Hi Lena, coastguards and pipeline operators keep asking us for something that stays up all day and doesn't need a runway. I'd like us to build a hydrogen-electric fixed-wing drone that takes off and lands vertically, about 60 a year. They want 8 hours in the air on one fill, patrolling at 65 km/h or better, with 4.5 kg of payload including the camera turret. Take-off mass can't exceed 25 kg, because that's where our licence class ends. Plan for 1,200 W of steady power on a 50 V system.

The turret is already chosen: a 115 mm ball, 0.9 kg, with four M3 holes on a 60 mm circle. It has to see ahead and straight down. Customers fill at 300 bar and don't want to take the aircraft apart to do it. It lands on 5 m square pads on roofs and boats, touching down at up to 0.5 m/s, and it works in rain and anywhere from -20 to 40 °C. It travels in a van, so nothing longer than 2.3 m once packed, and two people should rig it in ten minutes without a toolbox.

On money: 40,000 euros each to build, and no more than 20,000 in tooling, because I expect us to change the shape after the first season. We have the usual shop and suppliers for this trade: machining, sheet metal, composite lay-up, printing in plastic and metal, moulding and forming, casting, welding, electronics assembly, and the catalogue houses. Tell me early if something in here doesn't add up.

The designer's answer:

### What hover, cruise and landing ask

At 25 kg each of four lift rotors must hold 25 × 9.81 / 4 = 61 N. Hover takes about 3 kW, so the 1,200 W source can't lift the aircraft alone. Eight hours at 20 m/s (72 km/h) on 480 W take 3.8 kWh. I use 3.8 g as the gust limit, and 0.5 m/s for touchdown.

### Separate rotors for lift and for cruise

Tilting the front pair would save the fifth motor and its propeller, 480 g. But even at the motor's full 4,200 rpm a 32 × 11 inch lift propeller has a pitch speed of only 0.279 × 70 = 19.6 m/s, below the 20 m/s of cruise. Four fixed lift rotors and a 22 × 21 inch pusher each do their own job, with no tilting joint.

The rotors stand 570 mm ahead of and behind the middle, on booms 945 mm out. Their 406 mm blades pass 14 mm ahead of the wing's leading edge and 34 mm behind its trailing edge, so the wing doesn't block them.

In hover a lift motor needs 2.0 N m, against 2.4 rated and 4.2 peak. At 20 m/s the pusher's pitch calls for at least 20 / 0.533 = 37.5 turns a second, so its 480 W take at most 480 / 236 = 2.0 N m from a motor of the same kind. All five are direct-drive outrunners on their own sealed bearings.

A 30 inch pusher would reach 381 - 325 = 56 mm below the feet, and shatter beside the crew if the controller once failed to park it level. Longer legs would cost mass and drag on every flight. At 22 inches the blades stay 325 - 279 = 46 mm above the pad however they stop; the controller parks them nearly level all the same.

In cruise a lift-to-drag ratio of 17 asks for 245 / 17 = 14.4 N. For that the smaller disc speeds up the air passing through it by 1.16 m/s, the larger one by 0.64. The power grows by 21.16 / 20.64 = 1.025, or 12 W; to stay within 480 W, the lift-to-drag ratio must be 17 × 1.025 = 17.4.

### A pod drawn round the hydrogen

A 12 litre cylinder at 300 bar holds about 0.25 kg of hydrogen, or 8.3 kWh. At half efficiency that gives 4.2 kWh. The cylinder is 196 mm across and lies under the wing spar with 14 mm between them, which sets a pod 260 mm wide and 295 mm deep. Fuel cell and battery stand ahead of it, to bring the centre of gravity between the rotors.

The 44.4 V, 7 Ah battery carries hover and recharges in cruise. The cell draws air through louvres in the nose and blows it out through louvres behind the wing. The bay is vented at its top and has a leak sensor, and purge and relief gas leave through the belly. A capped 30 mm hole there gives access to the fill port.

### Shells without lamination moulds

Laminated shells are the lightest choice. Wings, tails, pod and nacelles would need over 20 female moulds; at some 2,000 euros each that is 40,000, twice the tooling limit. I estimate that they would save about 2 kg.

I therefore sinter wings, tails, nacelles and most frames in PA12, which needs no tools and lets us change shapes. The frame behind the fuel cell is laser-cut plywood. Wing skins are 0.8 mm, with ribs and stringers. The pod's large skins are 1.2 mm ASA: nose and rear are thermoformed, and the middle is cut flat and draped hot. They need only simple forms. Bought carbon sections take the main bending and torsion.

### One box for bending and twist

The wing is about 38 mm thick at the root. A 60 × 30 × 1.5 mm carbon box fits. At 3.8 g half the lift is 466 N, acting about 0.85 m outside the main frame. That gives 396 N m, and 396,000 / 2,650 = 150 MPa. Whether its 1.5 mm wall, 57 mm wide, buckles below that is still to be calculated for the plies; if so, it must be thicker.

The box also stops the booms from pitching. Its torsion constant is 4 × 1,667² × 1.5 / 174 = 96,000 mm⁴; a round 30 mm tube of the same wall has under a third of that. With half its plies at 45 degrees, I estimate 2,200 N m per radian at each boom.

Nylon grows in the sun and carbon hardly does. Each inner panel is bonded at one end and has an 8 mm seam at the other, filled over a foam cord with low-modulus silicone that bears half its width, 4 mm, either way. Of the sun's 1,000 W/m² I take the pale paint to absorb 350; shed at 10 W/m² for each kelvin, they heat the skin by 35 K. In 40 °C air that is 55 K above bonding temperature, and the panel grows by 587 × 0.00011 × 55 = 3.6 mm. At -20 °C, 40 K below it, the seam opens by 587 × 0.00011 × 40 = 2.6 mm. A 1.5 mm seam would close after 23 K.

### Breaking it down for the van

The centre wing stays on the pod and is 2.02 m wide. Each outer wing slides on by a 24.9 mm carbon joiner, which sees 118 N m, or about 200 MPa, at 3.8 g.

Box and boom cross at nearly the same height. A continuous boom tube would lose about half its section to a 60 × 30 mm window, and couldn't come off. Instead the box passes through an anodised aluminium sleeve, and a 45 mm carbon tube, with its end fitting, slides 68 mm into each end. A ball lock pin and a thumb screw hold each tube; one thumb screw holds each outer wing. Connectors close as the pieces slide home. A guide pin keeps each boom to its own side.

Motor mounts are milled aluminium. The four lift mounts hang from milled rings bonded round the tubes, so the nacelles are only fairings.

### Control surfaces and tail

Each boom ends in an all-moving panel of about 650 × 175 mm, pivoted at a quarter of its chord on an 8 mm aluminium shaft in two ball bearings. At 27 m/s it makes about 447 × 0.114 × 0.8 = 41 N. With 9 mm of offset that is 0.4 N m, against 1.2 N m rated from its servo. An aileron needs about 0.25 N m from the same servo.

The tails slope 25 degrees. That keeps cos² 25 = 82% of their effect in pitch but leaves only 18% in yaw.

### Legs and turret

Both main legs are one bow of 5 mm 7075-T6 aluminium. Taken as clamped at its screws, it stops 25 kg from 0.5 m/s in about 23 mm, at some 380 N a foot. The bending moment is 380 × 194 = 74 N m at the screws, and 74,000 / 208 = 355 MPa across the holes, below a yield of about 480 MPa. The bow rocks between rubber washers, so that it doesn't prise out the frame's inserts.

The turret hangs below the nose on four dampers. Its own direct-drive motors and bearings tilt it 20 degrees up and 90 down.

### Wiring, assembly and access

The battery and cell meet on a power board; an arming plug cuts all five drives. Leads run ahead of and behind the spar, then inside the booms.

Frames, longerons and middle skins are bonded first, then the spar goes through and the wing pieces follow. Trays, cell and battery go in next. Booms, outer wings, nose and rear are built aside. The nose comes off for the battery and the rear for the cylinder; a hatch opens over the power board.

### Check against the brief

- **Mass and payload: missed.** Cylinder, regulator, cell, battery, motors and propellers weigh 10.5 kg. I estimate 23.7 kg without payload, so 25 kg leaves about 1.3 kg, turret included, not 4.5. Laminated shells would recover only about 2 kg of the missing 3.2. Do you take 1.3 kg, or pay for moulds and also give up hours for a smaller cylinder?
- **Eight hours at 65 km/h: to be tested.** At 72 km/h it needs a lift-to-drag ratio of 17.4, ambitious with this turret and these booms.
- **1,200 W and 50 V: met** by the cell's rating; the bus moves between 44 and 50 V. Whether the louvres, 51 cm² in the nose, let the cell shed some 1,200 W of heat at full power in 40 °C air has to be worked out, then tested; if not, they must grow.
- **Turret: met.** It has its four holes and both views.
- **Filling at 300 bar, closed up: met** for couplings under 30 mm across: cylinder and regulator are rated for it, and the port ends 20 mm above the belly's hole. Which couplings do your customers use?
- **Pad: to be tested.** At 4.40 × 2.24 m the aircraft fits, but with only 0.3 m to spare at each wing tip, so it depends on how exactly the autopilot sets it down. A satellite fix alone can miss by a metre, so the receiver takes corrections, over the radio, from a base that comes with the aircraft and stands at the pad's edge. The base is made to move as well: on a boat its second antenna gives the deck's heading, and the autopilot is set to steer relative to it.
- **Packed length: met,** at 2.02 m against 2.3.
- **Rigging: to be tested.** It takes four pins and six thumb screws.
- **Touchdown: to be tested.** By calculation the bow holds an even touchdown. One foot first, as on a rolling deck, and fatigue at its holes aren't covered, and may call for a wider bow; frame and inserts are unproven.
- **Rain and -20 to 40 °C: missed in hot air and in frost, else to be tested.** The 8 V converters stand 5 A only briefly; held in 45 °C air, I estimate their chips just over the limit. They need heat sinks that suffice in the cell's exhaust, which flows past them and can be hotter still; its temperature at full power and the converters' losses have to be worked out first. The battery stands in the cell's intake air, and lithium cells mustn't be charged below 0 °C: it needs a heated jacket. How the cell starts at -20 °C is to be settled with its maker. The wing seams bear sun and frost by calculation; the growth is still to be measured on a sunlit panel.
- **Cost and tooling: not costed.** Sintered shells, simple forms and stock carbon sections serve both; the verdict awaits quotes for 60 a year.

Yaw stability is weak, so the autopilot is set to damp it by moving the tails against each other, with the ailerons holding the roll that this brings. A stability calculation must show before flight that this is enough; if not, the tails need a steeper slope.

The converters' heat sinks and the battery's jacket aren't in the model that follows yet.

design.py (build123d, millimetres) builds the pieces and their assembly, and ends with product, the parts list, where each made piece names the folder of its shop programs. Its other words: bodies: what moves as one, the first standing still; joins: how the copies of a body hold; joints: a tree, each at 0 in the pose drawn; loops: pins that close a linkage; cables: drawn only; order: each copy with the way it comes from, and how far; show: about six seconds of the product at work; yearly: how many are made in a year; spec: the ratings, loads, sizes and flows of such a product; drives: what moves each axis; tools: tool points with their payload; balances: it walks, flies, swims or balances. Part 1 of 5:

FILE: design.py
"""Hydrogen fixed-wing VTOL drone: x forward, y to the left wing, z up, standing on its legs."""

import math
from bisect import bisect
from functools import cache
from itertools import accumulate

from build123d import *


X, Y, Z = Vector(1, 0, 0), Vector(0, 1, 0), Vector(0, 0, 1)
SIDES = (1, -1)                             # left, right
CUT = Mode.SUBTRACT
BOND, SLIP = 0.2, 0.3                       # on the diameter of a bonded seat, and of one that slides together
CLEAR = {2.5: 2.9, 3: 3.4, 4: 4.5, 5: 5.5}  # clearance holes
PITCH = {2.5: 0.45, 3: 0.5, 4: 0.7, 5: 0.8, 6: 1, 18: 1.5}
INSERT = {2.5: 5, 3: 6, 4: 8, 5: 8}         # lengths of the heat-set inserts
CLINCH_HOLE, END_CHAMFER = 4.2, 0.5         # for self-clinching M3 nuts and stand-offs; on shafts and wires
LEG_BREAK, SLEEVE_BREAK = 0.4, 0.3          # on the cut edges of the two pieces that are too long to tumble
DOWEL, DOWEL_HOLE = (3, 8), 3.1             # bonded in, to clock what is round
KEY = (6, 5)                                # on what is bonded into a tube's end, and in the tube's notch: width and depth

# ---- Layout
HALF_SPAN = 2200
SPAR_X, SPAR_Z = 60, 375                    # the main spar's axis, the wing's datum
BOOM_Y, BOOM_Z = 945, 371
ROTOR_X = 570                               # the lift rotors stand this far ahead of and behind the middle
TAIL_X, TAIL_CANT = -1130, 25               # the tail pivots, and the panels' slope from level
PUSHER_Z, PUSHER_PARKED = 325, 3
THROW = 20                                  # of ailerons and tails, each way

# ---- Pod. Rows: x, half width, belly, back, height of the side crease, fullness above and below it, lean of the sides, and the shoulder ridge's height and swell
CREASE, CEMENT, SEAM_GAP = 304, 0.18, 0.25  # where the formed halves meet, their bond line, and the gap at a ring seam
POD = (130, 140, 435, CREASE, 2.8, 4, 9)
POD_WALL = 1.2
LINING = POD_WALL + BOND / 2                # from the outside to the frames
NOSE_SEAM, REAR_SEAM, COWL_SEAM, POD_END = 380, -330, -700, -808
NOSE_ROWS = [(NOSE_SEAM, *POD, 402, 0), (402, *POD, 402, 0), (470, 128, 143, 440, CREASE, 2.7, 3.6, 9, 402, 6), (520, 124, 155, 439, CREASE, 2.6, 3.1, 9, 401, 7),
             (560, 119, 182, 434, CREASE, 2.6, 2.8, 9, 399, 5), (585, 114, 218, 429, CREASE, 2.5, 2.8, 8, 397, 2), (600, 111, 246, 425, CREASE, 2.5, 3.2, 8, 395, 0),
             (622, 106, 257, 419, CREASE, 2.5, 3.8, 8, 395, 0), (680, 90, 259, 399, CREASE, 2.4, 3.8, 7, 395, 0), (725, 68, 261, 375, CREASE, 2.3, 3.2, 6, 395, 0),
             (750, 46, 268, 352, CREASE, 2.2, 2.6, 5, 395, 0), (762, 25, 281, 329, CREASE, 2, 2, 5, 395, 0), (766, 8, 296, 312, CREASE, 2, 2, 5, 395, 0)]
REAR_ROWS = [(POD_END, 53, 272, 378, PUSHER_Z, 2, 2, 0, 350, 0), (-770, 66, 256, 389, 317, 2.05, 2.05, 2, 350, 0), (-730, 80, 236, 399, CREASE, 2.2, 2.1, 4, 350, 0),
             (COWL_SEAM, 89, 222, 406, CREASE, 2.3, 2.2, 5, 350, 0), (-650, 101, 206, 418, CREASE, 2.4, 2.3, 6, 352, 0), (-570, 116, 182, 429, CREASE, 2.6, 2.7, 8, 356, 4),
             (-470, 126, 157, 434, CREASE, 2.8, 3.4, 9, 362, 6), (-410, 129, 144, 435, CREASE, 2.8, 3.8, 9, 364, 5), (-362, *POD, 365, 0), (REAR_SEAM, *POD, 365, 0)]
RIDGE_TOP = 14                              # the height over which a ridge runs out upward
KEEL_ROWS = [(-795, 12, 278, 304, 290, 2, 2, 0), (-783, 27, 240, 310, 285, 2, 2.2, 2), (-760, 39, 200, 310, 275, 2, 2.4, 4), (-730, 44, 175, 305, 260, 2, 2.8, 5),
             (-690, 46, 165, 300, 245, 2, 3, 5), (-600, 47, 159, 280, 225, 2, 3, 5), (-510, 44, 156, 250, 205, 2, 2.8, 5), (-420, 28, 160, 220, 190, 2, 2.4, 5)]
SPIGOT, SPIGOT_INSET, SPIGOT_WALL, BAND = 12, 2.8, 1.5, 14      # the laps at the ring seams, and the width by which a frame is bonded
TONGUE_TOP, TONGUE_LOW, TONGUE_Y = (414, 426), (147, 155), 50   # the tongues that the thumb screws enter
TONGUE_PLAY, LEAD_IN = 0.8, 2               # over the upper tongue, which springs up to its pad; at the tongues' tips
NOSE_LOCKS, REAR_LOCKS = (408, 402), (-385, -356)               # x of the thumb screw on top, and of the two in the belly
LOCK_GRIP, LOCK_WELL, LOCK_PAD = 6, 22, 18
SEAM_PLUG = (-37, 410)                      # y and z of the connector that each ring seam closes
HATCH_X, HATCH_SIZE, HATCH_SEAT, HATCH_LOCK = -30, (236, 136, 56), 414, 438    # length, width, corner; its ledge; the bridge's top
HATCH_ROWS = [(HATCH_X + x, half, 370, top, 380, 2, 2, 0) for x, half, top in ((-130, 125, 433), (-85, 105, 443), (-30, 90, 450), (20, 89, 451), (80, 102, 445), (130, 125, 433))]
GASKET, GASKET_GAP, COAMING = (5, 5), 3.5, 9                    # the hatch's seal: width and height, as squeezed, and the rim inside it
HATCH_CROWN, HATCH_RIM, BRIDGE_WEB = 2, 3, 4                    # the hatch's roof and rim, and the web on the bridge, which take the gasket's thrust
HATCH_DRAW = 0.5                            # the screw draws the hatch this far down onto its post, as roof and bridge give
INTAKE = (462, 360, 14, 7.5, 50)            # louvres: x and z of their middle, pitch, width and height of a slot
EXHAUST = (-215, 250, 19, 9, 62)
LOUVRE_SLOTS = 7
COWL_LUG = (-712, 74, 322)
SCOOP_ROWS = [(-758, 10, 206, 240, 226, 2, 2, 0), (-743, 20, 174, 230, 214, 2, 2.6, 0), (-724, 24, 153, 220, 205, 2, 3.2, 0), (COWL_SEAM, 25, 146, 215, 200, 2, 3.8, 0)]     # the pusher's air inlet
FOOT_AT, FOOT_D, FOOT_LENGTH, FOOT_RAKE, FOOT_PEG = (424, 72, 146), 16, 38, 35, (9, 10)         # the two stubs under the nose
BUTTON_AT, BUTTON_LEAN, BUTTON_D, BUTTON_FLANGE = (494, 101, 200), (10.5, 25), 12, (16, 1.5)    # low on each side of the nose, which there faces ahead and down
ARMING, ARMING_LEAN = (-70, -124.9, 333), 12.5                  # the arming socket's seat, under the right wing root
ARMING_SIZE, ARMING_FLANGE = (34, 16, 4), 1.5
ROOT_WAY = (-66, -1, 56, 22)                # the slot for cables behind the spar: x and z from it, length, height

# ---- Inside the pod
# Tank, cell and battery stand so far forward that the centre of gravity lies between the rotors, and ahead of the wing's and tails' neutral point
TANK_D, TANK_LENGTH, TANK_FRONT, TANK_Z = 196, 532, 263, 248
TANK_DOME, NECK_D, NECK = 66, 32, 21
TANK_SHOULDER = TANK_FRONT - TANK_LENGTH + NECK
VALVE_X, FILL_REACH, RELIEF_REACH = TANK_SHOULDER - NECK - 12, 88, 30                       # the regulator's ports, and how far two of them stand out
FILL_HOLE, RELIEF_AT, RELIEF_LEAN, RELIEF_D = 30, (VALVE_X, -68, 147.7), 25.5, 12             # in the belly: under the fill port, and the relief line's outlet
CRADLES, CRADLE_T, PAD_T, PAD_GAP, PAD_TOP = (SPAR_X, -125), 10, 4, 3.4, 330
AIR_HOLE = (88, 333, 30)                    # y, z and size, in each cradle
LONGERON_D, LONGERON_X, LONGERONS = 10, (-315, 372), ((82, 173), (115, 290))
RETAINER_T, RETAINER_R, RETAINER_HALF, RETAINER_WIDTHS = 3, 3, 91, (76, 20)                 # a stirrup round the regulator
RETAINER_X, RETAINER_Y = REAR_SEAM - 3, 106
RETAINER_DEPTH = TANK_SHOULDER - RETAINER_X
FRAME_T, FRAME_X, BUMPER = 4, TANK_FRONT + 10, (30, 9)          # the plywood frame's front face; the bumper is squeezed by a third
GROMMETS, GROMMET_D = ((36, 400), (-36, 400), AIR_HOLE[:2]), 28
CELL_SIZE, CELL_BEVEL, CELL_X, CELL_FAN = (127, 194, 193), 25, FRAME_X + 90, (156, 25)
CELL_SCREWS = (100, 60)
DECK_T, DECK_R, DECK_Z, DECK_HALF, DECK_END, DECK_FLANGE = 1.5, 1.5, 182, 68, 515, 12      # the tray under fuel cell and battery
DECK_TAB, DECK_SCREWS, DECK_ARM = 50, (439, 50), (12, 14)
DECK_TAPER = (30, 4)                        # of its flanges' front ends, clear of the rising belly: length and height
CELL_Z = DECK_Z + DECK_T + CELL_SIZE[2] / 2
BATTERY, BATTERY_X, BATTERY_PAD, STRAP = (78, 116, 110), 490, 2, (25, 1.5)
BATTERY_PLUG = (-26, 36, (16, 34, 16))      # x and y on its top, and its size
TRAY_T, TRAY_Z, TRAY_X, TRAY_HALF, TRAY_SCREWS = 1.2, 360, (-305, 27), 107, (18, 45)       # the avionics tray
SPACER, BOARD_T, BOARD_R = 8, 1.6, 3
POWER_BOARD, POWER_X = (104, 116), -75
SUPPLY_BOARD, SUPPLY_X = (72, 124), -196
BOARD_EDGE = 5                              # from a board's edge to its screws
AUTOPILOT, AUTOPILOT_X = (44, 94, 16), -277
RADIO, RADIO_AT = (66, 44, 16), (-270, 76)
RECEIVER_D, RECEIVER_AT = 50, (-274, -76)
LEAK_SENSOR_AT, RANGE_AT, PURGE_AT = (-308, 34, 426), (330, 0, POD[1] + LINING), (CELL_X - 20, 22)
RANGE_LENS, PURGE_HOLE, VENTS, HATCH_VENT = 14, 6.5, (-410, 7, 5), 7                        # vents in the rear deck (x, y, size), and at the bay's highest point
TRAY_WINDOWS = [*((x, s * 81, length, 36) for s in SIDES for x, length in ((-50, 130), (-186, 96))), (POWER_X, 0, 78, 108), (SUPPLY_X, 0, 46, 108),
                (-2, 0, 38, 68), (-143.5, 0, 27, 108), (AUTOPILOT_X, 0, 24, 56)]
# Plugs at the boards' edges: x, y, and the way that they face
POWER_PLUGS = {"front left": (52, 36, 0), "fuel cell": (52, -13, 0), "front right": (52, -36, 0), "rear left": (0, 58, 90), "rear right": (0, -58, -90),
               "pusher": (-52, -28, 180), "supply": (-52, 14, 180)}
SUPPLY_PLUGS = {"bus": (36, 14, 0), "payload": (36, -14, 0), "left": (0, 62, 90), "right": (0, -62, -90), "autopilot": (-36, 12, 180), "backup": (-36, -14, 180), "radio": (-36, 34, 180)}
STUDS = {"plus": (10, -3), "minus": (38, 14), "unarmed": (-6, -3), "armed": (-24, -3)}      # on the power board, for the battery's and the arming plug's leads
STUD_PINS, STUD_LUG = (5, 2.54, 1.5), 13    # a stud's press-fit pins: rows, pitch, hole; the height of its lead
PLUG_PEGS = (4.6, 4.7, 3)                   # holes for the supply plugs: from the edge, apart, size

# ---- Camera turret
BALL_X, BALL_Z, BALL_D, BALL_HOLE = 668, 230, 115, 120
TURRET_TOP, TURRET_D, TURRET_PCD = 82, 84, 60
PAYLOAD_T, DAMPER, DAMPER_AT = 2, (12, 12), 33
CARRIER, CARRIER_T, CARRIER_R, CARRIER_NUTS = (78, 86, 20), 2, 2, (20, 13)       # length, width, height; the nuts' x and z
CARRIER_BORE, CARRIER_WELL = 40, 6.5
CARRIER_Z = BALL_Z + TURRET_TOP + PAYLOAD_T + DAMPER[1]

# ---- Legs
LEG_X, LEG_TOP, LEG_T, LEG_FLAT, LEG_R, LEG_SWEEP, LEG_WIDTHS = 150, 137, 5, 80, 180, 58, (62, 42)
LEG_SCREWS, LEG_BOSS = (36, 136), 14
LEG_PAD, LEG_PAD_GAP, LEG_SHOULDER, LEG_HOLE = (14, 3), 2.5, 5, 6   # the bow rocks between rubber washers on shoulder screws
LEG_SHIN = (LEG_TOP - LEG_T - LEG_R * (1 - math.cos(math.radians(LEG_SWEEP)))) / math.sin(math.radians(LEG_SWEEP))
WHEEL_X, WHEEL_D, WHEEL_W, AXLE_THREAD = -700, 96, 34, 11
STRUT_Y, STRUT_T, STRUT_RAKE, STRUT_SCREWS, STRUT_RADII = 20, 6, 15, (140, 166), (8, 14)
STRUT_SLOT, STRUT_KEY = (-667, 38, 9), 9    # in the keel: x, length, width; the holes for a key

# ---- Wing, about its spar. Sections: leading edge ahead of the spar, chord
ROOT, TIP = (90, 280), (50, 170)
THICKNESS, CAMBER, CAMBER_AT, TRAILING_EDGE = 0.135, 0.04, 0.4, 1.2
ROOT_Y, SADDLE_Y, BREAK_Y, PANEL_Y, TIP_Y = 165, 760, 1010, 1450, 2039
SKIN, RIB, END_RIB, HOLLOW = 0.8, 1.0, 1.5, 0.955               # the skin is hollow to this share of the chord
STRINGERS, STRINGER_DEPTH = (0.208, 0.435, 0.58, 0.73), 8       # inside both skins, at these shares of the chord
GROWTH = 8                                  # the seam, filled with elastic sealant that isn't drawn, into which an inner panel grows in the sun
# The blend into the pod. Rows: y, leading edge, chord, and how much fuller above and below
BLEND_ROWS = [(ROOT_Y, *ROOT, 1, 1), (140, 93, 287, 1.14, 1.04), (115, 101, 306, 1.4, 1.14), (90, 115, 338, 1.7, 1.3), (65, 132, 376, 1.76, 1.5)]
# The upturned tip. Rows: y, rise, slope, leading edge, chord
TIP_ROWS = [(TIP_Y, 0, 0, *TIP), (2085, 3, 7, 47, 165), (2128, 11, 17, 41, 156), (2164, 25, 27, 31, 143), (2186, 38, 33, 19, 127), (HALF_SPAN - 4, 45, 35, 4, 104)]
# The main spar is a carbon box with fibres along it and at 45 degrees: it holds each boom in pitch with 2,200 N m a radian
MAIN_SPAR, BOX_WALL, BOX_R, BOX_END = (60, 30), 1.5, 4, 1000
# Carbon tubes: outside, bore, from y, to y
JOINER, OUTER_SPAR = (24.9, 22, 810, 1410), (21.9, 20, 1290, 1840)
JOINER_SEAT, JOINER_BUSH = 25.1, 14         # the socket in each end of the box, and the length of its two bushes
FRONT_WAY, REAR_WAY, OUTER_WAY = (45, -1, 18), (-45, -2, 21), 12     # cable ways: x, z, size
RIB_HOLES = ((0.655, 0.066), (0.785, 0.042))                         # share of the chord, and size in chords
WING_TAB = (-74, -7, 24, 16, 26)            # x, z, width, height, length of the outer wing's locking tab
WING_LOCK_Y = BREAK_Y - 15
HINGE_X, HINGE_Z, HINGE_D = -85, -5.5, 3
AILERON_Y, KNUCKLE_Y, AILERON_GAP = (1465, 2025), 1750, 1
HINGE_Y = (PANEL_Y + 4, TIP_Y + 6)          # the wire is drawn out by its end, once the tip is off
HINGE_PLAY = 1.5                            # at each end of the wire: in the cold the nylon wing shrinks more than the steel
WIRE_Y = (HINGE_Y[0] + HINGE_PLAY, HINGE_Y[1] - HINGE_PLAY)
TIP_TAB = (4, -3, 16, 10, 18)               # as the outer wing's
TIP_PEG, TIP_PEG_LENGTH = (28, -1, 10), 5   # x, z and size of the tip's front peg, which sets its incidence
TIP_PLAY = 1                                # along the chord, at front peg, tab and hinge wire: the rear peg alone places the tip
PITOT_Y, PITOT_Z, PITOT_D, PITOT_X = 2056, -2, 6, (5, 175)
PROBE_Y, PROBE_Z, PROBE_D, PROBE_X = 1990, -5, 7, (36, 92)      # the short probe inboard of the pitot

# ---- Servos and their linkages
SERVO_X, SERVO_W, SERVO_H, SERVO_R, SERVO_LUG, SERVO_HOLES = (-27.5, 8), 15, 32.5, 2.6, (-9, -7), (-31.75, 12.25)
ARM, ARM_Z = 16, (1.5, 4.5)                 # servo arms, horns and levers have one length
LINK_T, LINK_W, LINK_PLAY, PIN_D = 2, 8, 0.2, 4
AILERON_LINK, TAIL_LINK = 55, 75
SERVO_Y = 1525                              # the aileron servo's top face
COVER_X, COVER_Y, COVER_Z, COVER_SCREWS = (-69, -12), (1476, 1550), (-16, -13.2), (1483, 1543)
HORN_T, HORN_EYES = 3, ((0, 0, 4), (0, -ARM, 4), (-20, -6, 3))      # x, z, radius

# ---- Booms. Rows as for the pod
BOOM_D, BOOM_BORE, NACELLE_WALL, NECK_WALL = 45, 43, 1.0, 1.1


def round_row(x, d):
    return (x, d / 2, -d / 2, d / 2, 0, 2, 2, 0)


BULGE = [round_row(-165, BOOM_D + 2 * NECK_WALL), (-135, 27, -25, 26, 0, 2, 2, 0), (-95, 42, -32, 35, 0, 2.1, 2.2, 0), (-50, 60, -41, 46, 0, 2.2, 2.4, 0),
         (0, 67, -44, 51, 0, 2.2, 2.5, 0), (45, 60, -41, 46, 0, 2.2, 2.4, 0), (80, 41, -32, 34, 0, 2.1, 2.2, 0), (105, 27, -25, 26, 0, 2, 2, 0)]
REAR_NACELLE = [*BULGE, round_row(125, BOOM_D + 2 * NECK_WALL)]
FRONT_NACELLE = [*BULGE, round_row(135, 40), round_row(230, 31), round_row(330, 21), round_row(388, 14), round_row(402, 7)]
SPIKE_SEAM, SPIKE_PEG = 135, (32, 8)        # the spike is a piece of its own
WELL_D = 98                                 # the opening that a lift drive goes in by
FAIRING_D, FAIRING_X = 53, (-148, 182)
POST_X, POST_Z, POST_DROP, POST_CHORDS, ANTENNA_AT = -68, -29, 160, (92, 76, 66), 24
# Each boom is two carbon tubes, which slide into the ends of an aluminium sleeve on the main spar
SLEEVE_D, SLEEVE_RAW, SLEEVE_BORE, SOCKET_DEPTH = 47.5, 45, 45.15, 68
SLEEVE_WAYS = ((0, 0, 24, 24), (102, 3, 12, 20))                # for cables, through both sides: x, z, length, height
HOLDER_T, FERRULE_NOSE, FERRULE_LENGTH, FERRULE_WALL = 6, 3, 76, 1.1
BOOM_LOCK_AT, BOOM_PIN_AT, BOOM_PLUG_AT = 12, 54, (-5, 0, 28)   # from the ferrule's nose: thumb screw, lock pin, and the connector's face
LOCK_PIN, LOCK_PIN_HOLE = (5, 10, 5.8), 5.9                     # across, grip, over its balls
GUIDE_PIN, GUIDE_AT = (4, 20), (6, 15, 8)                       # on the outboard side, so that a boom fits only its own wing
DRIVE_SOCKET, DRIVE_PLUG, SIGNAL_HALF = (22, 20), (22, 16), (14, 14)                        # connectors' bodies: across, long
PLUG_FLAT, PLUG_FLOAT, PLUG_NOSE = 1.5, 0.6, 6.5                # the flat that keys them, the play of their floating inserts, and the nose's length
FRONT_TUBE_END, LEAD_HOLE = ROTOR_X + 40, (76, 12)              # the hole for a lift drive's leads: from its axis toward the wing, size
THUMB_HEAD, THUMB_SHANK, THUMB_RELIEF, THUMB_SLOT, WASHER_T = (14, 5), 12, (3.8, 1.6), (2.5, 1.8), 0.5

# ---- Drives, about the motor's base, z toward the propeller
MOTOR_D, MOTOR_BASE, MOTOR_BELL, MOTOR_HUB, MOTOR_PCD, HUB_PCD, HUB_D, PILOT_D = 92, 56, (7, 34), 54, 36, 23, 36, 10
LIFT_HUB, HUB_THREAD = 38, 10.5             # the lift motors hang under the tube on short hubs
MOUNT_T, MOUNT_LIP, MOUNT_HUB, MOUNT_ARM, MOUNT_BORE = 4, 2, 62, 12, 20
LIFT_SQUARE, PUSHER_SQUARE = 58, 76         # between the four screws that hold a mount
MOUNT_RECESS, MOUNT_SINK = MOTOR_BASE + 0.1, 9.4
CONTROLLER, CONTROLLER_Y, CONTROLLER_SCREWS, LEAD_WAY = (48, 14, 34), 31, 28, 6             # it stands on edge on the mount's back
RING_D, RING_T, RING_R, RING_FOOT, RING_KEY = 50, 8, 2.6, (68, 8, 24), (6, 5)               # the foot's width, height, and depth under the boom's axis
LIFT_BASE = -RING_FOOT[2] - MOUNT_T         # from the boom's axis
DRUM_D = 100                                # on the bulkhead, for the pusher
PROP_T, CLAMP_D, CLAMP_T, CLAMP_CHAMFER = 12, 34, 4, 0.8
PLATE_D, PLATE_RIM, PLATE_STEP, PLATE_T, PLATE_HOLES = 104, 1.5, 3.5, 12, (69, 25)
PUSHER_BASE = POD_END - 2 + MOTOR_HUB
SPINNER, SPINNER_WALL = [(0, PLATE_D / 2), (30, 45), (65, 30), (95, 14), (108, 6)], 1.2      # length and radius
# Blades. Rows: radius, chord, angle, thickness
LIFT_BLADE = [(14, 20, 6, 9), (40, 30, 20, 8), (75, 52, 24, 7), (120, 68, 19, 6), (200, 60, 13, 5), (300, 43, 9, 3), (375, 27, 7, 2), (406, 10, 6, 1)]
PUSHER_BLADE = [(14, 20, 6, 9), (48, 34, 30, 9), (80, 54, 36, 9), (120, 64, 34, 8), (170, 57, 27, 7), (220, 43, 22, 5), (262, 27, 18, 3), (279, 15, 17, 2)]      # clear of the ground at any angle

# ---- Tails, about their pivots: y along the shaft, up and outward
TAIL_CHORD, TAIL_LEAD, TAIL_THICKNESS, TAIL_SKIN = 175, 44, 0.11, 0.8
TAIL_UP, TAIL_DOWN, TAIL_NOTCH = 385, 265, (-26, 24)
TAIL_TIP = ((24, 0), (14, 1), (6, 4), (0, 12))                  # the rounded end: distance from it, and how far the nose draws back
CONE_ROWS = [(-23, 7, -6, 6, 0, 2, 2, 0), (-19, 16, -14, 14, 0, 2.5, 2.5, 0), (-11, 21, -21, 21, 0, 3, 3, 0), (8, 22, -24, 24, 0, 3, 3, 0), (42, 23, -25, 25, 0, 3, 3, 0),
             (66, 28, -25, 25, 0, 3, 3, 0), (106, 28, -25, 25, 0, 2.8, 2.8, 0), (135, 25, -24, 24, 0, 2.3, 2.3, 0), round_row(156, BOOM_D)]
CONE_WALL, TAIL_BOOM = 1.0, 160             # the cone is a fairing; where the tube ends
TAIL_SCREW_Y, TAIL_SCREW_Z = 45, 9.4        # the screw that pins each half to the shaft
# Inside the cone
SHAFT_D, SHAFT_PLAY, SHAFT_LENGTH, SHAFT_FLAT = 8, 0.01, 150, (0.5, 12)
BEARING_D, BEARING_W, BEARING_FLANGE = 16, 5, (18, 1)
BEARING_SEAT = BEARING_D + 0.02             # for an F688 bearing, set in retaining compound
FORK_HALF, CHEEK, FORK_R, FORK_BAR = 17, 6, 10.5, (13, 20)
SPINE_Y, SPINE_END, SPINE_SCREWS, CORNER_R = (-11, -1), 196, (32, 118), 3.5                 # the spine runs on into the boom
SPINE_HOLES, SPINE_HOLE, WINDOW_R = (47, 133, 158, 181), 15.5, 3
TAIL_SERVO_Y = SPINE_Y[1] - SERVO_LUG[0]
TAIL_LINK_Y = TAIL_SERVO_Y + ARM_Z[0] - LINK_PLAY - LINK_T
LEVER_T, LEVER_HUB, LEVER_BOSS = 6, 7, 9
LEVER_Y = TAIL_LINK_Y - LINK_PLAY - LEVER_T
TAIL_SPAR_D, TAIL_SPARS, SPAR_REAM = 10, (320, 210), (8.1, 60)


# ==== Sculpted bodies
def section(x, half, z0, z1, mid, n_above, n_below, lean, ridge=None, swell=0):
    """The outline across X at x, widest at height mid. n: 2 an ellipse, 4 nearly square. Sides that lean meet in a crease."""
    def bump(z):
        away = (z - ridge) / (RIDGE_TOP if z > ridge else mid - ridge) if swell else 1
        return swell * math.cos(min(away, 1) * math.pi / 2) ** 2

    edges = []
    for high, power, count in ((z1 - mid, n_above, 48 if ridge else 16), (z0 - mid, n_below, 16)):
        slant = math.tan(math.radians(lean)) * abs(high)
        turns = [k * math.pi / 400 for k in range(401)]
        rise = [math.sin(t) ** (2 / power) if 0 < k < 400 else 0 for k, t in enumerate(turns)]
        fine = [((half - slant * r) * math.copysign(abs(math.cos(t)) ** (2 / power), math.cos(t)), mid + high * r) for t, r in zip(turns, rise)]
        run = [0, *accumulate(math.dist(a, b) for a, b in zip(fine, fine[1:]))]
        spots = [(bisect(run, s := run[-1] * k / count) - 1, s) for k in range(1, count)]
        between = [[a + (b - a) * (s - run[i]) / (run[i + 1] - run[i]) for a, b in zip(fine[i], fine[i + 1])] for i, s in spots]
        points = [Vector(x, y + math.copysign(bump(z), y), z) for y, z in (fine[0], *between, fine[-1])]
        ways = [Vector(0, -slant, way * high).normalized() * (run[-1] / count) for way in (1, -1)]
        edges.append(Edge.make_spline(points, ways, parameters=list(range(count + 1)), scale=False))
    return Wire(edges)


def even(rows, count):
    """Rows at even steps, on curves that pass through the given ones and never overshoot them."""
    steps = [math.hypot(b[0] - a[0], max(abs(v - u) for u, v in zip(a[1:4], b[1:4]))) for a, b in zip(rows, rows[1:])]
    rates = [[(v - u) / h for u, v in zip(a, b)] for a, b, h in zip(rows, rows[1:], steps)]
    slopes = [rates[0], *([2 * p * q / (p + q) if p * q > 0 else 0 for p, q in zip(a, b)] for a, b in zip(rates, rates[1:])), rates[-1]]
    out = [rows[0]]
    for i in range(1, count - 1):
        s, k = i * sum(steps) / (count - 1), 0
        while s > steps[k]:
            s, k = s - steps[k], k + 1
        t, h = s / steps[k], steps[k]
        out.append([(1 + 2 * t) * (1 - t) ** 2 * a + t * (1 - t) ** 2 * h * p + t * t * (3 - 2 * t) * b + t * t * (t - 1) * h * q for a, b, p, q in zip(rows[k], rows[k + 1], slopes[k], slopes[k + 1])])
    return [*out, rows[-1]]


def body(rows, wall=0.0, count=20, blunt=False):
    """A smooth solid along X through the rows; with wall, the room inside it, as far as there is any, or to a blunt end."""
    rows = even(rows, count)
    if wall:
        tip = [(rows[-1][0] - wall, *rows[-1][1:])] * blunt
        near = [(rows[max(k - 1, 0)], rows[min(k + 1, count - 1)]) for k in range(count)]
        inset = [[wall * math.hypot(1, (b[i] - a[i]) / (b[0] - a[0])) for i in (1, 2, 3)] for a, b in near]
        rows = [(r[0], r[1] - w[0], r[2] + w[1], r[3] - w[2], *r[4:]) for r, w in zip(rows, inset)]
        rows = [r for r in rows[:count - blunt] if min(r[1], r[4] - r[2], r[3] - r[4]) > 3] + tip
    return Solid.make_loft([section(*r) for r in rows])


def hull(x0, x1, inset=0.0):
    """A length of the pod's parallel middle, smaller all round by inset."""
    half, belly, back, *rest = POD
    return Solid.make_loft([section(x, half - inset, belly + inset, back - inset, *rest) for x in (x0, x1)])


@cache
def nose(inset=0.0):
    return body(NOSE_ROWS, inset, 30, blunt=True)


@cache
def middle(inset=0.0):
    return hull(REAR_SEAM, NOSE_SEAM, inset)


@cache
def rear(inset=0.0):
    """The pod behind the tank bay, with its keel."""
    return body(REAR_ROWS, inset, 28).fuse(body(KEEL_ROWS, inset))


def half_thickness(u, ratio):
    """A four-digit NACA section's half thickness, in chords, u chords behind its nose."""
    return 5 * ratio * (0.2969 * math.sqrt(u) - 0.126 * u - 0.3516 * u ** 2 + 0.2843 * u ** 3 - 0.1036 * u ** 4)


def mean_line(u):
    return CAMBER * (1 - ((u - CAMBER_AT) / (CAMBER_AT if u < CAMBER_AT else 1 - CAMBER_AT)) ** 2)


def surface(lead, chord, s, wall=0.0, ratio=THICKNESS, cambered=True, fuller=(1, 1)):
    """The point (x, z) that lies s squared chords behind the nose, on top if s is positive. A cambered mean line runs through spar and hinge."""
    spar, hinge = (mean_line((lead - x) / chord) * chord for x in (0, HINGE_X))

    def point(s):
        u = s * s
        x, thick = lead - u * chord, half_thickness(u, ratio) * chord + u * TRAILING_EDGE / 2
        mean = mean_line(u) * chord - spar + x * (HINGE_Z - hinge + spar) / HINGE_X if cambered else 0
        return x, mean + math.copysign(thick * fuller[s < 0], s)

    (x, z), a, b = point(s), point(s - 1e-4), point(s + 1e-4)
    return x - wall * (b[1] - a[1]) / math.dist(a, b), z + wall * (b[0] - a[0]) / math.dist(a, b)


def foil(lead, chord, wall=0.0, last=1.0, **kind):
    """Points from the upper rear edge round the nose to the lower one, back to last of the chord."""
    return [surface(lead, chord, math.sqrt(last) * math.sin(k * math.pi / 48) / math.sin(math.pi / 3), wall, **kind) for k in range(16, -17, -1)]


def rib_line(points, y, place=Location()):
    """The closed outline through a foil's points, across Y at y."""
    spots = [Vector(x, y, z) for x, z in points]
    return place * Wire([Edge.make_spline(spots, parameters=list(range(len(spots)))), Edge.make_line(spots[-1], spots[0])])


def planform(y):
    """Leading edge and chord of the wing at y: parallel to the break, tapered beyond."""
    f = max(y - BREAK_Y, 0) / (TIP_Y - BREAK_Y)
    return tuple(a + (b - a) * f for a, b in zip(ROOT, TIP))


def hinge_radius(y):
    """Half the wing's thickness at the aileron's hinge."""
    lead, chord = planform(y)
    return surface(lead, chord, math.sqrt((lead - HINGE_X) / chord))[1] - HINGE_Z


def wing(y0, y1, wall=0.0, cove=False):
    """A length of the left wing; with wall, the room inside, which ends short of the trailing edge or of the aileron's cove."""
    lines = []
    for y in (y0, y1):
        lead, chord = planform(y)
        last = (lead - HINGE_X - hinge_radius(y) - 2.5) / chord if cove else HOLLOW if wall else 1
        lines.append(rib_line(foil(lead, chord, wall, last), y))
    return Solid.make_loft(lines, ruled=True)


def blend(wall=0.0):
    """The left wing root, which swells into the pod's shoulder."""
    return Solid.make_loft([rib_line(foil(lead, chord, wall * (1 + above) / 2, 0.93 if wall else 1, fuller=(above, below)), y - 2 * wall * (y == ROOT_Y))
                            for y, lead, chord, above, below in BLEND_ROWS])


def winglet(rows, wall=0.0):
    return Solid.make_loft([rib_line(foil(lead, chord, wall, 0.91 if wall else 1), 0, Pos(0, y, rise) * Rot(slope, 0, 0)) for y, rise, slope, lead, chord in rows])


def aileron_line(y, wall=0.0):
    """The aileron's outline at y: the wing's rear, and a round nose about the hinge."""
    lead, chord = planform(y)
    first, last = (lead - HINGE_X) / chord, 0.94 if wall else 1
    skins = [[surface(lead, chord, side * math.sqrt(first + (last - first) * k / 4), wall) for k in range(5)] for side in SIDES]
    top, low = ([Vector(x, y, z) for x, z in skin] for skin in skins)
    nose = Edge.make_three_point_arc(low[0], (HINGE_X + hinge_radius(y) - wall, y, HINGE_Z), top[0])
    return Wire([Edge.make_spline(top), Edge.make_line(top[-1], low[-1]), Edge.make_spline(low[::-1]), nose])


def cove_line(y):
    """What the wing gives up to the aileron at y."""
    r, lip = hinge_radius(y) + AILERON_GAP, 0.75 * hinge_radius(y)
    high = math.sqrt(r * r - lip * lip)
    p = [Vector(HINGE_X + x, y, HINGE_Z + z) for x, z in ((lip, high), (lip, 30), (-120, 30), (-120, -30), (lip, -30), (lip, -high))]
    return Wire([*(Edge.make_line(a, b) for a, b in zip(p, p[1:])), Edge.make_three_point_arc(p[-1], (HINGE_X + r, y, HINGE_Z), p[0])])


def tail_line(y, wall=0.0, back=0):
    return rib_line(foil(TAIL_LEAD - back, TAIL_CHORD - 1.8 * back, wall, 0.93 - back / 100 if wall else 1, ratio=TAIL_THICKNESS * (1 - back / 22), cambered=False), y)


def post_line(z, chord, wall=0.0):
    return rib_line(foil(chord / 2, chord, wall, 0.9 if wall else 1, ratio=0.3, cambered=False), 0, Pos(0, 0, z) * Rot(90, 0, 0))


# ==== Plain features
def spun(stations, wall=0.0):
    """A smooth body about Z through (length, radius) stations."""
    spots = [Vector(r - wall, 0, z) for z, r in stations]
    rim = [spots[-1], Vector(0, 0, spots[-1].Z), Vector(0, 0, spots[0].Z), spots[0]]
    return Solid.revolve(Face(Wire([Edge.make_spline(spots), *(Edge.make_line(a, b) for a, b in zip(rim, rim[1:]))])), 360, Axis.Z)


def turned(profile):
    """A body about Z from its (radius, z) corners."""
    return Solid.revolve(Face(Wire.make_polygon([(r, 0, z) for r, z in profile])), 360, Axis.Z)


def on(at, way, x=None):
    """The place at a point, with its z along way."""
    return Location(Plane(at, x_dir=x, z_dir=way))


def slab(x, y, z):
    """A block between two values on each axis."""
    return Solid.make_box(*(abs(b - a) for a, b in (x, y, z)), Plane(tuple(min(v) for v in (x, y, z))))


def about(middle, size):
    return middle - size / 2, middle + size / 2


ALL = (-2500, 2500)


def rod(at, way, d, length):
    return Solid.make_cylinder(d / 2, length, Plane(at, z_dir=way))


def peg(at, way, d, length, lead=0.6):
    """A spigot with a lead-in at its tip."""
    return on(at, way) * turned([(0, 0), (d / 2, 0), (d / 2, length - lead), (d / 2 - lead, length), (0, length)])


def rounded(length, width, r):
    with BuildSketch() as outline:
        RectangleRounded(length, width, r)
    return outline.face()


def spar_way(y0, y1, grow=BOND / 2):
    """The main spar's outside between two stations, grown all round."""
    return Solid.extrude(on((0, y0, 0), Y, X) * rounded(*(size + 2 * grow for size in MAIN_SPAR), BOX_R + grow), Y * (y1 - y0))


def keyed(d, length, grow=0.0):
    """A connector's body or its seat, from z = 0 along Z: round, with a flat on +X."""
    return rod((0, 0, 0), Z, d + 2 * grow, length).cut(slab((d / 2 - PLUG_FLAT + grow, d), ALL, ALL))


def keyed_seat(place, half):
    """For a connector that lies under place, with a lead-in, and the way for its leads behind a shoulder."""
    down = place * Rot(180, 0, 0)
    return [down * keyed(*half, BOND / 2), down * turned([(0, 0), (half[0] / 2 + 0.6, 0), (half[0] / 2 - 2, 2.6), (half[0] / 2 - 2, half[1] + 20), (0, half[1] + 20)])]


def bore(at, way, d, length, lead=0.5):
    """A seat with a lead-in at its mouth."""
    return on(at, way) * turned([(0, 0), (d / 2 + lead, 0), (d / 2, lead), (d / 2, length), (0, length)])


def insert_hole(place, d):
    """For a heat-set insert whose face is at place, with room for the screw's tip below it."""
    return place * turned([(0, 0), (d / 2 + 0.5, 0), (d / 2 + 0.5, -INSERT[d] - 1.5), (0, -INSERT[d] - 1.5)])


def screw_hole(place, d, head, grip, above=60):
    """For a screw whose head bears at place: a well above it, a clearance hole below."""
    return place * turned([(0, above), (head / 2, above), (head / 2, 0), (CLEAR[d] / 2, 0), (CLEAR[d] / 2, -grip), (0, -grip)])


def sunk_hole(place, d, grip):
    """For a countersunk screw whose top lies at place."""
    head = 1.12 * d
    return place * turned([(0, 3), (head, 3), (head, 0), (CLEAR[d] / 2, CLEAR[d] / 2 - head), (CLEAR[d] / 2, -grip), (0, -grip)])


def lobes(*circles):
    """The outline that is drawn taut round (x, y, radius) circles, given anticlockwise."""
    ends = []
    for (x0, y0, r0), (x1, y1, r1) in zip(circles, circles[1:] + circles[:1]):
        ends.append(math.atan2(y1 - y0, x1 - x0) - math.acos((r0 - r1) / math.hypot(x1 - x0, y1 - y0)))
    rim = lambda c, a: Vector(c[0] + c[2] * math.cos(a), c[1] + c[2] * math.sin(a))
    edges = []
    for k, c in enumerate(circles):
        a, b = ends[k - 1], ends[k]
        edges += [Edge.make_three_point_arc(rim(c, a), rim(c, a + (b - a) % math.tau / 2), rim(c, b)), Edge.make_line(rim(c, b), rim(circles[(k + 1) % len(circles)], b))]
    return Face(Wire(edges))


def ring_of(d, count=4, start=45):
    """Points evenly on a circle."""
    return [(d / 2 * math.cos(a), d / 2 * math.sin(a)) for a in (math.radians(start + 360 * k / count) for k in range(count))]


def corners(length, width):
    return [(sx * length / 2, sy * width / 2) for sx in SIDES for sy in SIDES]


def board_holes(size):
    return corners(size[0] - 2 * BOARD_EDGE, size[1] - 2 * BOARD_EDGE)


# ==== Datums, and the seats that a piece shares with its fasteners
HERE = Location()
WING = Pos(SPAR_X, 0, SPAR_Z)
BOOMS = [Pos(0, s * BOOM_Y, BOOM_Z) for s in SIDES]
NACELLES = [boom * Pos(x, 0, 0) for boom in BOOMS for x in (ROTOR_X, -ROTOR_X)]           # left front, left rear, right front, right rear
LIFT = on((0, 0, LIFT_BASE), -Z, X)
PUSHER_FIXED = on((PUSHER_BASE, 0, PUSHER_Z), -X, Y)
PUSHER = PUSHER_FIXED * Rot(0, 0, -PUSHER_PARKED)
DRIVES = [*(nacelle * LIFT for nacelle in NACELLES), PUSHER_FIXED]
ROTORS = [*DRIVES[:4], PUSHER]
PROPS = [*(place * Pos(0, 0, LIFT_HUB) for place in ROTORS[:4]), PUSHER * Pos(0, 0, MOTOR_HUB + PLATE_T)]
RINGS = [on((x - RING_T / 2, 0, 0), X, Y) for x in about(0, LIFT_SQUARE)]                   # in a nacelle
MOUNT_SEATS = [Pos(x, y, RING_FOOT[1] - RING_FOOT[2]) for x, y in corners(LIFT_SQUARE, LIFT_SQUARE)]
DRUM_SEATS = [PUSHER_FIXED * Pos(x, y, -MOUNT_T) for x, y in corners(PUSHER_SQUARE, PUSHER_SQUARE)]
CONTROLLER_SPOTS = [(x, CONTROLLER_Y) for x in about(0, CONTROLLER_SCREWS)]
SPINNER_SEAT = PLATE_T + PROP_T + CLAMP_T - PLATE_RIM                                       # where the spinner bears on the clamp
TAILS = [boom * Pos(TAIL_X, 0, 0) * Rot(90 - s * (90 - TAIL_CANT), 0, 0) for s, boom in zip(SIDES, BOOMS)]
TAIL_SERVO = on((TAIL_LINK, TAIL_SERVO_Y, 0), Y, -X)
SPINE_MID = sum(SPINE_Y) / 2
CONE_SEATS = [on((x, SPINE_MID, -FORK_R - 6), -Z) for x in SPINE_SCREWS]
LID_SEATS = [on((x, SPINE_MID, FORK_R + 6), Z) for x in SPINE_SCREWS]
SERVO_AXIS = HINGE_X + AILERON_LINK
WING_SERVOS = [on((SERVO_AXIS, s * SERVO_Y, HINGE_Z), Y * s, X) for s in SIDES]
COVER_MID = sum(COVER_X) / 2
HORN_Y = SERVO_Y + ARM_Z[0]
BALL = Pos(BALL_X, 0, BALL_Z)
STRUT = Pos(WHEEL_X, STRUT_Y, WHEEL_D / 2) * Rot(0, STRUT_RAKE, 0) * on((0, 0, 0), Y, Z)    # x up the strut, z through it
STRUT_SEATS = [STRUT * Pos(x, 0, 0) for x in STRUT_SCREWS]
LEG_SEATS = [on((LEG_X + x, y, LEG_TOP + LEG_PAD_GAP), -Z) for x, y in corners(*LEG_SCREWS)]
DECK_SEATS = [Pos(DECK_SCREWS[0], s * DECK_SCREWS[1], DECK_Z) for s in SIDES]
TRAY_SEATS = [Pos(TRAY_SCREWS[0], s * TRAY_SCREWS[1], TRAY_Z) for s in SIDES]
RETAINER_SEATS = [on((RETAINER_X, s * RETAINER_Y, TANK_Z), -X) for s in SIDES]
NOSE_PLUG, REAR_PLUG = (on((seam + (SPIGOT + 1) * way, *SEAM_PLUG), X * way, Z) for seam, way in ((NOSE_SEAM, 1), (REAR_SEAM, -1)))
COWL_SEATS = [on((COWL_LUG[0], s * COWL_LUG[1], COWL_LUG[2]), Y * s) for s in SIDES]
CARRIER_SEATS = [on((BALL_X + x, s * CARRIER[1] / 2, CARRIER_Z + CARRIER_NUTS[1]), Y * s) for s in SIDES for x in (CARRIER_NUTS[0], -CARRIER_NUTS[0])]
ARMING_FACE = Pos(*ARMING) * Rot(90 - ARMING_LEAN, 0, 0)
HATCH_SEATS = [Pos(HATCH_X, 0, HATCH_LOCK)]
VENT_SEAT = on((HATCH_X + 25, 0, HATCH_LOCK + 9), -Z)
FOOT_SEATS = [Pos(FOOT_AT[0], s * FOOT_AT[1], FOOT_AT[2]) for s in SIDES]
TIP_SEATS = [on((TIP_TAB[0], s * (TIP_Y - TIP_TAB[4] / 2), TIP_TAB[1] - TIP_TAB[3] / 2), -Z) for s in SIDES]
TIP_GRIP = 3.5
BOARD_SPOTS = [(mid + x, y) for mid, size in ((POWER_X, POWER_BOARD), (SUPPLY_X, SUPPLY_BOARD)) for x, y in board_holes(size)]
BOARD_Z = TRAY_Z + SPACER
# A ferrule's nose, about the boom's axis: z runs out of the saddle, x points to its thumb screw, y to the left
SOCKETS = [on((FAIRING_X[1] - SOCKET_DEPTH, 0, 0), X, -Z), on((FAIRING_X[0] + SOCKET_DEPTH, 0, 0), -X, Z)]
BOOM_LOCK, BOOM_INSERT = (on((r, 0, BOOM_LOCK_AT), X) for r in (FAIRING_D / 2 - 1, BOOM_BORE / 2 - 0.5))
BOOM_PINS = [on((socket.position.X + s * BOOM_PIN_AT, 0, -FAIRING_D / 2), -Z, X) for s, socket in zip(SIDES, SOCKETS)]
BOOM_PLUG = Pos(*BOOM_PLUG_AT)
HOLDER_DOWEL = on((SLEEVE_D / 2, 0, -HOLDER_T / 2), -X)
WING_LOCKS = [on((WING_TAB[0], s * WING_LOCK_Y, WING_TAB[1] - WING_TAB[3] / 2), -Z) for s in SIDES]
WING_PLUGS = [on((REAR_WAY[0], s * BREAK_Y, REAR_WAY[1]), Y * s, X) for s in SIDES]


def seam_locks(top_x, belly_x):
    """The faces of the three inserts at a ring seam."""
    return [Pos(top_x, 0, TONGUE_TOP[1]), *(on((belly_x, s * TONGUE_Y, TONGUE_LOW[0]), -Z) for s in SIDES)]


def each(places, *within):
    return [place * spot for place in places for spot in within]


def raised(places, by):
    return [place * Pos(0, 0, by) for place in places]


# The halves are butted with acrylic adhesive; the tape that backs the seam inside isn't drawn
def louvres(x, z, pitch, width, height):
    with BuildSketch() as slots:
        with Locations((x, z)), GridLocations(pitch, 0, LOUVRE_SLOTS, 1):
            SlotOverall(height, width, rotation=90)
    return slots.faces()


def discs(d, *centres):
    return [Pos(a, b) * Circle(d / 2).face() for a, b in centres]


def window(a, b, length, width, r):
    return [Pos(a, b) * RectangleRounded(length, width, r).face()]


def belly_locks(locks):
    return discs(LOCK_PAD + 0.4, *((locks[1], s * TONGUE_Y) for s in SIDES))


ROOT_OPENINGS = [*window(SPAR_X, SPAR_Z, MAIN_SPAR[0] + 1, MAIN_SPAR[1] + 7, BOX_R), *discs(FRONT_WAY[2] + 2, (SPAR_X + FRONT_WAY[0], SPAR_Z + FRONT_WAY[1])),
                 *window(SPAR_X + ROOT_WAY[0], SPAR_Z + ROOT_WAY[1], *ROOT_WAY[2:], 10)]
BUTTON_OPENINGS = discs(BUTTON_D + 1, BUTTON_AT[::2])
LEG_OPENINGS = [face for x, y in corners(*LEG_SCREWS) for face in window(LEG_X + x, y, LEG_BOSS + 1, LEG_BOSS + 4, LEG_BOSS / 2)]
NOSE_OPENINGS = [*louvres(*INTAKE), *discs(CARRIER_WELL, *((BALL_X + s * CARRIER_NUTS[0], CARRIER_Z + CARRIER_NUTS[1]) for s in SIDES))]

# Each skin: its shape, 1 for a top or -1 for a belly, and the openings in its crown (x, y), its left and its right side (x, z)
SKINS = {
    "Nose top": (nose, 1, discs(LOCK_WELL, (NOSE_LOCKS[0], 0)), NOSE_OPENINGS, NOSE_OPENINGS),
    "Nose belly": (nose, -1, [*belly_locks(NOSE_LOCKS), *discs(BALL_HOLE, (BALL_X, 0)), *discs(FOOT_D + 1, *((FOOT_AT[0], s * FOOT_AT[1]) for s in SIDES))], BUTTON_OPENINGS, BUTTON_OPENINGS),
    "Middle top": (middle, 1, window(HATCH_X, 0, *HATCH_SIZE), ROOT_OPENINGS, [*ROOT_OPENINGS, *window(*ARMING[::2], *(size + SLIP for size in ARMING_SIZE))]),
    "Middle belly": (middle, -1, [*LEG_OPENINGS, *discs(RANGE_LENS + SLIP, RANGE_AT[:2]), *discs(PURGE_HOLE, PURGE_AT),
                                  *discs(FILL_HOLE, (VALVE_X, 0)), *discs(RELIEF_D + SLIP, RELIEF_AT[:2])], louvres(*EXHAUST), louvres(*EXHAUST)),
    "Rear top": (rear, 1, [*discs(LOCK_WELL, (REAR_LOCKS[0], 0)), *discs(VENTS[2], *((VENTS[0], s * VENTS[1]) for s in SIDES))], [], []),
    "Rear belly": (rear, -1, [*belly_locks(REAR_LOCKS), *window(STRUT_SLOT[0], STRUT_Y + STRUT_T / 2, *STRUT_SLOT[1:], 2.5)],
                   discs(STRUT_KEY, *((seat.position.X, seat.position.Z) for seat in STRUT_SEATS)), []),
}


def piercing(name):
    """The openings in a skin's crown, left and right side, as prisms that pass through it from inside."""
    shape, way, crown, *flanks = SKINS[name]

    def through(face, outward):
        if shape is not middle:
            return Solid.extrude(face, outward * 200)
        wall, normal = shape().find_intersection_points(Axis(face.center() + outward * 200, -outward))[0]
        flat = Plane(face.center(), x_dir=X, z_dir=outward).to_local_coords(face)
        return Solid.extrude(on(wall - normal * 25, normal, X) * flat, normal * 50)        # square to the sheet, which is cut flat

    return [[through(Pos(0, 0, CREASE) * face, Z * way) for face in crown], *([through(Plane.XZ * face, Y * s) for face in faces] for s, faces in zip(SIDES, flanks))]


def skin_side(shape, way):
    """All that lies between a shape's ring seams, above or below the crease."""
    span = {nose: (NOSE_SEAM + SEAM_GAP, 2500), middle: ALL, rear: (COWL_SEAM + SEAM_GAP, REAR_SEAM - SEAM_GAP)}[shape]
    return slab(span, ALL, (CREASE + way * CEMENT / 2, CREASE + way * 300))


def skin(name):
    shape, way, *_ = SKINS[name]
    with BuildPart() as half:
        add(shape())
        add(shape(POD_WALL), mode=CUT)
        add(skin_side(shape, way), mode=Mode.INTERSECT)
        add(sum(piercing(name), []), mode=CUT)
    return half.part


def make_nose_top():
    return skin("Nose top")


def make_nose_belly():
    return skin("Nose belly")


def make_middle_top():
    return skin("Middle top")


def make_middle_belly():
    return skin("Middle belly")


def make_rear_top():
    return skin("Rear top")


def make_rear_belly():
    return skin("Rear belly")


@cache
def make_left_root_fairing():
    """Bonded about the spar and onto the pod's shoulder, to which it passes the booms' pitching moment."""
    with BuildPart() as room:
        add(blend(POD_WALL))
        add([WING.inverse() * middle(-POD_WALL), spar_way(0, ROOT_Y, 1.3)], mode=CUT)
    with BuildPart() as fairing:
        add(blend())
        add([WING.inverse() * middle(-BOND / 2), room.part], mode=CUT)
        with BuildSketch(Plane((HATCH_X - SPAR_X, 0, HATCH_SEAT - SPAR_Z))):
            RectangleRounded(*(size + 2 for size in HATCH_SIZE))
        extrude(amount=40, mode=CUT)
        add([WING.inverse() * Solid.extrude(Plane.XZ * face, Y * (POD[0] - 6)) for face in ROOT_OPENINGS[1:]], mode=CUT)
        add([spar_way(0, ROOT_Y), *(way(*cables, ROOT_Y - 8, ROOT_Y) for cables in (FRONT_WAY, REAR_WAY))], mode=CUT)
    return fairing.part


def make_right_root_fairing():
    return right_hand(make_left_root_fairing())


# ==== The pod's frames
def hoop(x0, x1, depth):
    """What lies within depth of the skin's inside, and all beyond it."""
    return slab((x0, x1), about(0, 300), (100, 480)).cut(hull(x0, x1, LINING + depth))


def longeron_holes():
    return [rod((LONGERON_X[0], s * y, z), X, LONGERON_D + BOND, LONGERON_X[1] - LONGERON_X[0] + 1) for y, z in LONGERONS for s in SIDES]


def tongue(x0, x1, y, width, z, outer):
    """From x0 to its tip at x1, with a lead-in on its outer face."""
    inner, back = sum(z) - z[outer], math.copysign(2 * LEAD_IN, x0 - x1)
    edge = [(x0, inner), (x1, inner), (x1, z[outer] + math.copysign(LEAD_IN, inner - z[outer])), (x1 + back, z[outer]), (x0, z[outer])]
    return Solid.extrude(Face(Wire.make_polygon([(x, y - width / 2, height) for x, height in edge])), Y * width)


def spigot(seam, way):
    """A thin lip whose outside draws in toward its edge."""
    half, belly, back, *rest = POD
    steps = ((0, SPIGOT_INSET), (SPIGOT - 4, SPIGOT_INSET), (SPIGOT, SPIGOT_INSET + SPIGOT_WALL - 0.8))
    lip = Solid.make_loft([section(seam + x * way, half - inset, belly + inset, back - inset, *rest) for x, inset in steps], ruled=True)
    return lip.cut(hull(seam, seam + SPIGOT * way, SPIGOT_INSET + SPIGOT_WALL))


def lap(seam, way, locks, fittings, plug, socket):
    """The male half of a ring seam: a band and a web inside the middle skins, a spigot, three tongues, and the seat of a socket."""
    root = seam - BAND * way
    with BuildPart() as ring:
        add([hoop(root, seam, 1.3), hoop(seam - 2 * way, seam, 7), slab((root, seam), about(0, 22), (TONGUE_TOP[0], 480)), *fittings])
        add([slab((root, seam), about(SEAM_PLUG[0], 12), (SEAM_PLUG[1], 480)), *(slab((root, seam), about(s * TONGUE_Y, 16), (100, TONGUE_LOW[1])) for s in SIDES)])
        add(middle(LINING), mode=Mode.INTERSECT)
        add(spigot(seam, way))
        add([tongue(seam, locks[0] + 11 * way, 0, 22, TONGUE_TOP, 1), *(tongue(seam, locks[1] + 11 * way, s * TONGUE_Y, 16, TONGUE_LOW, 0) for s in SIDES)])
        add(plug * rod((0, 0, 0), -Z, socket[0] + 4, SPIGOT + 1 + BAND))
        add(keyed_seat(plug, socket), mode=CUT)
        add([*longeron_holes(), *(insert_hole(seat, 5) for seat in seam_locks(*locks))], mode=CUT)
    return ring.part


def make_front_ring():
    """Takes the nose and the longerons' front ends. The power deck rests on its two pillars, and is screwed to their arms."""
    sockets = [rod((NOSE_SEAM, s * y, z), -X, 22, 18) for y, z in LONGERONS for s in SIDES]
    pillars = [slab((NOSE_SEAM - BAND, NOSE_SEAM), about(s * DECK_SCREWS[1], DECK_ARM[0]), (100, DECK_Z)) for s in SIDES]
    with BuildPart() as ring:
        add(lap(NOSE_SEAM, 1, NOSE_LOCKS, sockets + pillars, NOSE_PLUG, SIGNAL_HALF))
        add([slab((NOSE_SEAM, DECK_SCREWS[0]), about(s * DECK_SCREWS[1], DECK_ARM[0]), (DECK_Z - DECK_ARM[1], DECK_Z)) for s in SIDES])
        add([seat * rod((0, 0, 0), -Z, DECK_ARM[0] + 1, DECK_ARM[1]) for seat in DECK_SEATS])
        add([insert_hole(seat, 4) for seat in DECK_SEATS], mode=CUT)
    return ring.part


def tray_ears(x0, x1):
    return [slab((x0, x1), (s * (TRAY_HALF - 4), s * 140), (TRAY_Z - 2.5, TRAY_Z + TRAY_T + 2.5)) for s in SIDES]


def tray_slot():
    return slab((REAR_SEAM - SPIGOT, TRAY_X[1]), about(0, 2 * TRAY_HALF + 0.6), (TRAY_Z, TRAY_Z + TRAY_T + SLIP))


def make_aft_ring():
    """Takes the rear of the pod, the longerons' rear ends, the tank's retainer, the tray's end and the leak sensor."""
    fittings = [*tray_ears(REAR_SEAM, TRAY_X[0] + 8), slab((REAR_SEAM, LEAK_SENSOR_AT[0] + 11), about(LEAK_SENSOR_AT[1], 22), (LEAK_SENSOR_AT[2], 480))]
    for s in SIDES:
        fittings += [slab((REAR_SEAM, REAR_SEAM + BAND), (s * (RETAINER_Y - 7), s * 140), about(TANK_Z, 15)), *(rod((REAR_SEAM, s * y, z), X, 22, LONGERON_X[0] + 14 - REAR_SEAM) for y, z in LONGERONS)]
    with BuildPart() as ring:
        add(lap(REAR_SEAM, -1, REAR_LOCKS, fittings, REAR_PLUG, DRIVE_SOCKET))
        add([seat * rod((0, 0, 0), -Z, 13, 6) for seat in RETAINER_SEATS])
        add([tray_slot(), rod((REAR_SEAM - SPIGOT, 0, TANK_Z), X, TANK_D + 2, 60), *(insert_hole(seat, 5) for seat in RETAINER_SEATS)], mode=CUT)
    return ring.part


def collar(shape, seam, way, locks, place, plug, fittings=()):
    """The female half of a ring seam: a band that fits the spigot, a pad for each thumb screw, and the seat of a plug."""
    seats, end = seam_locks(*locks), seam + (SPIGOT + 1) * way
    with BuildPart() as ring:
        add([slab((seam, end), about(0, 300), (100, 480)), place * rod((0, 0, 0), Z, plug[0] + 4, plug[1]), slab((seam, end + plug[1] * way), about(SEAM_PLUG[0], 12), (SEAM_PLUG[1], 480)), *fittings])
        for seat, d in zip((seats[0] * Pos(0, 0, TONGUE_PLAY), *seats[1:]), (LOCK_WELL + 6, LOCK_PAD + 4, LOCK_PAD + 4)):
            add([seat * rod((0, 0, 0), Z, d, 20), slab((seam, seat.position.X), about(seat.position.Y, d - 4), (seat.position.Z, (seat * Pos(0, 0, 20)).position.Z))])
        add(shape(LINING), mode=Mode.INTERSECT)
        add([hull(seam, end, SPIGOT_INSET - SLIP), place * keyed(*plug, BOND / 2), place * bore((0, 0, plug[1]), -Z, plug[0] - 3, 3, 2.1)], mode=CUT)
        add([seat * rod((0, 0, 0), Z, LOCK_PAD, LOCK_GRIP) for seat in seats[1:]])
        add([screw_hole(seat, 5, LOCK_WELL if k == 0 else 15, LOCK_GRIP + 1, 20) for k, seat in enumerate(raised(seats, LOCK_GRIP))], mode=CUT)
    return ring.part


def make_nose_collar():
    """With a boss through the skin for each foot."""
    arms = [slab((NOSE_SEAM + 8, FOOT_AT[0]), about(s * FOOT_AT[1], 8), (100, FOOT_AT[2] + 17)) for s in SIDES]
    with BuildPart() as ring:
        add(collar(nose, NOSE_SEAM, 1, NOSE_LOCKS, NOSE_PLUG, SIGNAL_HALF, arms))
        add([seat * rod((0, 0, 0), Z, FOOT_D, 17) for seat in FOOT_SEATS])
        add([seat * keyed(FOOT_PEG[0], 17, BOND / 2) for seat in FOOT_SEATS], mode=CUT)
    return ring.part


def make_belly_foot():
    """A raked stub, on a peg with a flat."""
    rake = math.radians(FOOT_RAKE)
    with BuildPart() as foot:
        add(peg(Vector(math.sin(rake), 0, math.cos(rake)) * 10, (-math.sin(rake), 0, -math.cos(rake)), FOOT_D - 2, FOOT_LENGTH + 10, 3))
        split(bisect_by=Plane.XY, keep=Keep.BOTTOM)
        add(keyed(*FOOT_PEG))
    return foot.part


def make_rear_collar():
    return collar(rear, REAR_SEAM, -1, REAR_LOCKS, REAR_PLUG, DRIVE_PLUG)


def cradle(x, top, fittings):
    """A web with a rim for the tank's pad and a band for the skins."""
    with BuildPart() as frame:
        add([slab(about(x, 2.4), about(0, 300), (100, top)), rod((x - CRADLE_T / 2, 0, TANK_Z), X, TANK_D + 2 * PAD_GAP + 4, CRADLE_T)])
        add([hoop(*about(x, CRADLE_T), 1.2).cut(slab(ALL, ALL, (top, 500))), *(rod((x - CRADLE_T / 2, s * y, z), X, LONGERON_D + 4, CRADLE_T) for y, z in LONGERONS for s in SIDES)])
        add([rod((REAR_SEAM, 0, TANK_Z), X, TANK_D + 2 * PAD_GAP, 600), slab(ALL, about(0, 110), (PAD_TOP, 500))], mode=CUT)
        add([rod((REAR_SEAM, s * AIR_HOLE[0], AIR_HOLE[1]), X, AIR_HOLE[2], 600) for s in SIDES], mode=CUT)
        add(fittings)
        add(middle(LINING), mode=Mode.INTERSECT)
        add([*longeron_holes(), tray_slot()], mode=CUT)
    return frame.part


def make_main_frame():
    """Hangs the pod from the main spar, by a collar at each side."""
    bosses = [slab((TRAY_SCREWS[0] - 6, SPAR_X), about(s * TRAY_SCREWS[1], 10), (TRAY_Z - 9, TRAY_Z)) for s in SIDES]
    collars = [WING * spar_way(*about(s * 110, 70), 1.7) for s in SIDES]
    with BuildPart() as frame:
        add(cradle(SPAR_X, SPAR_Z, [*collars, slab(about(SPAR_X, 6), about(0, 160), (TRAY_Z - 9, SPAR_Z)), *bosses]))
        add([WING * spar_way(-150, 150), *(insert_hole(seat, 3) for seat in TRAY_SEATS)], mode=CUT)
    return frame.part
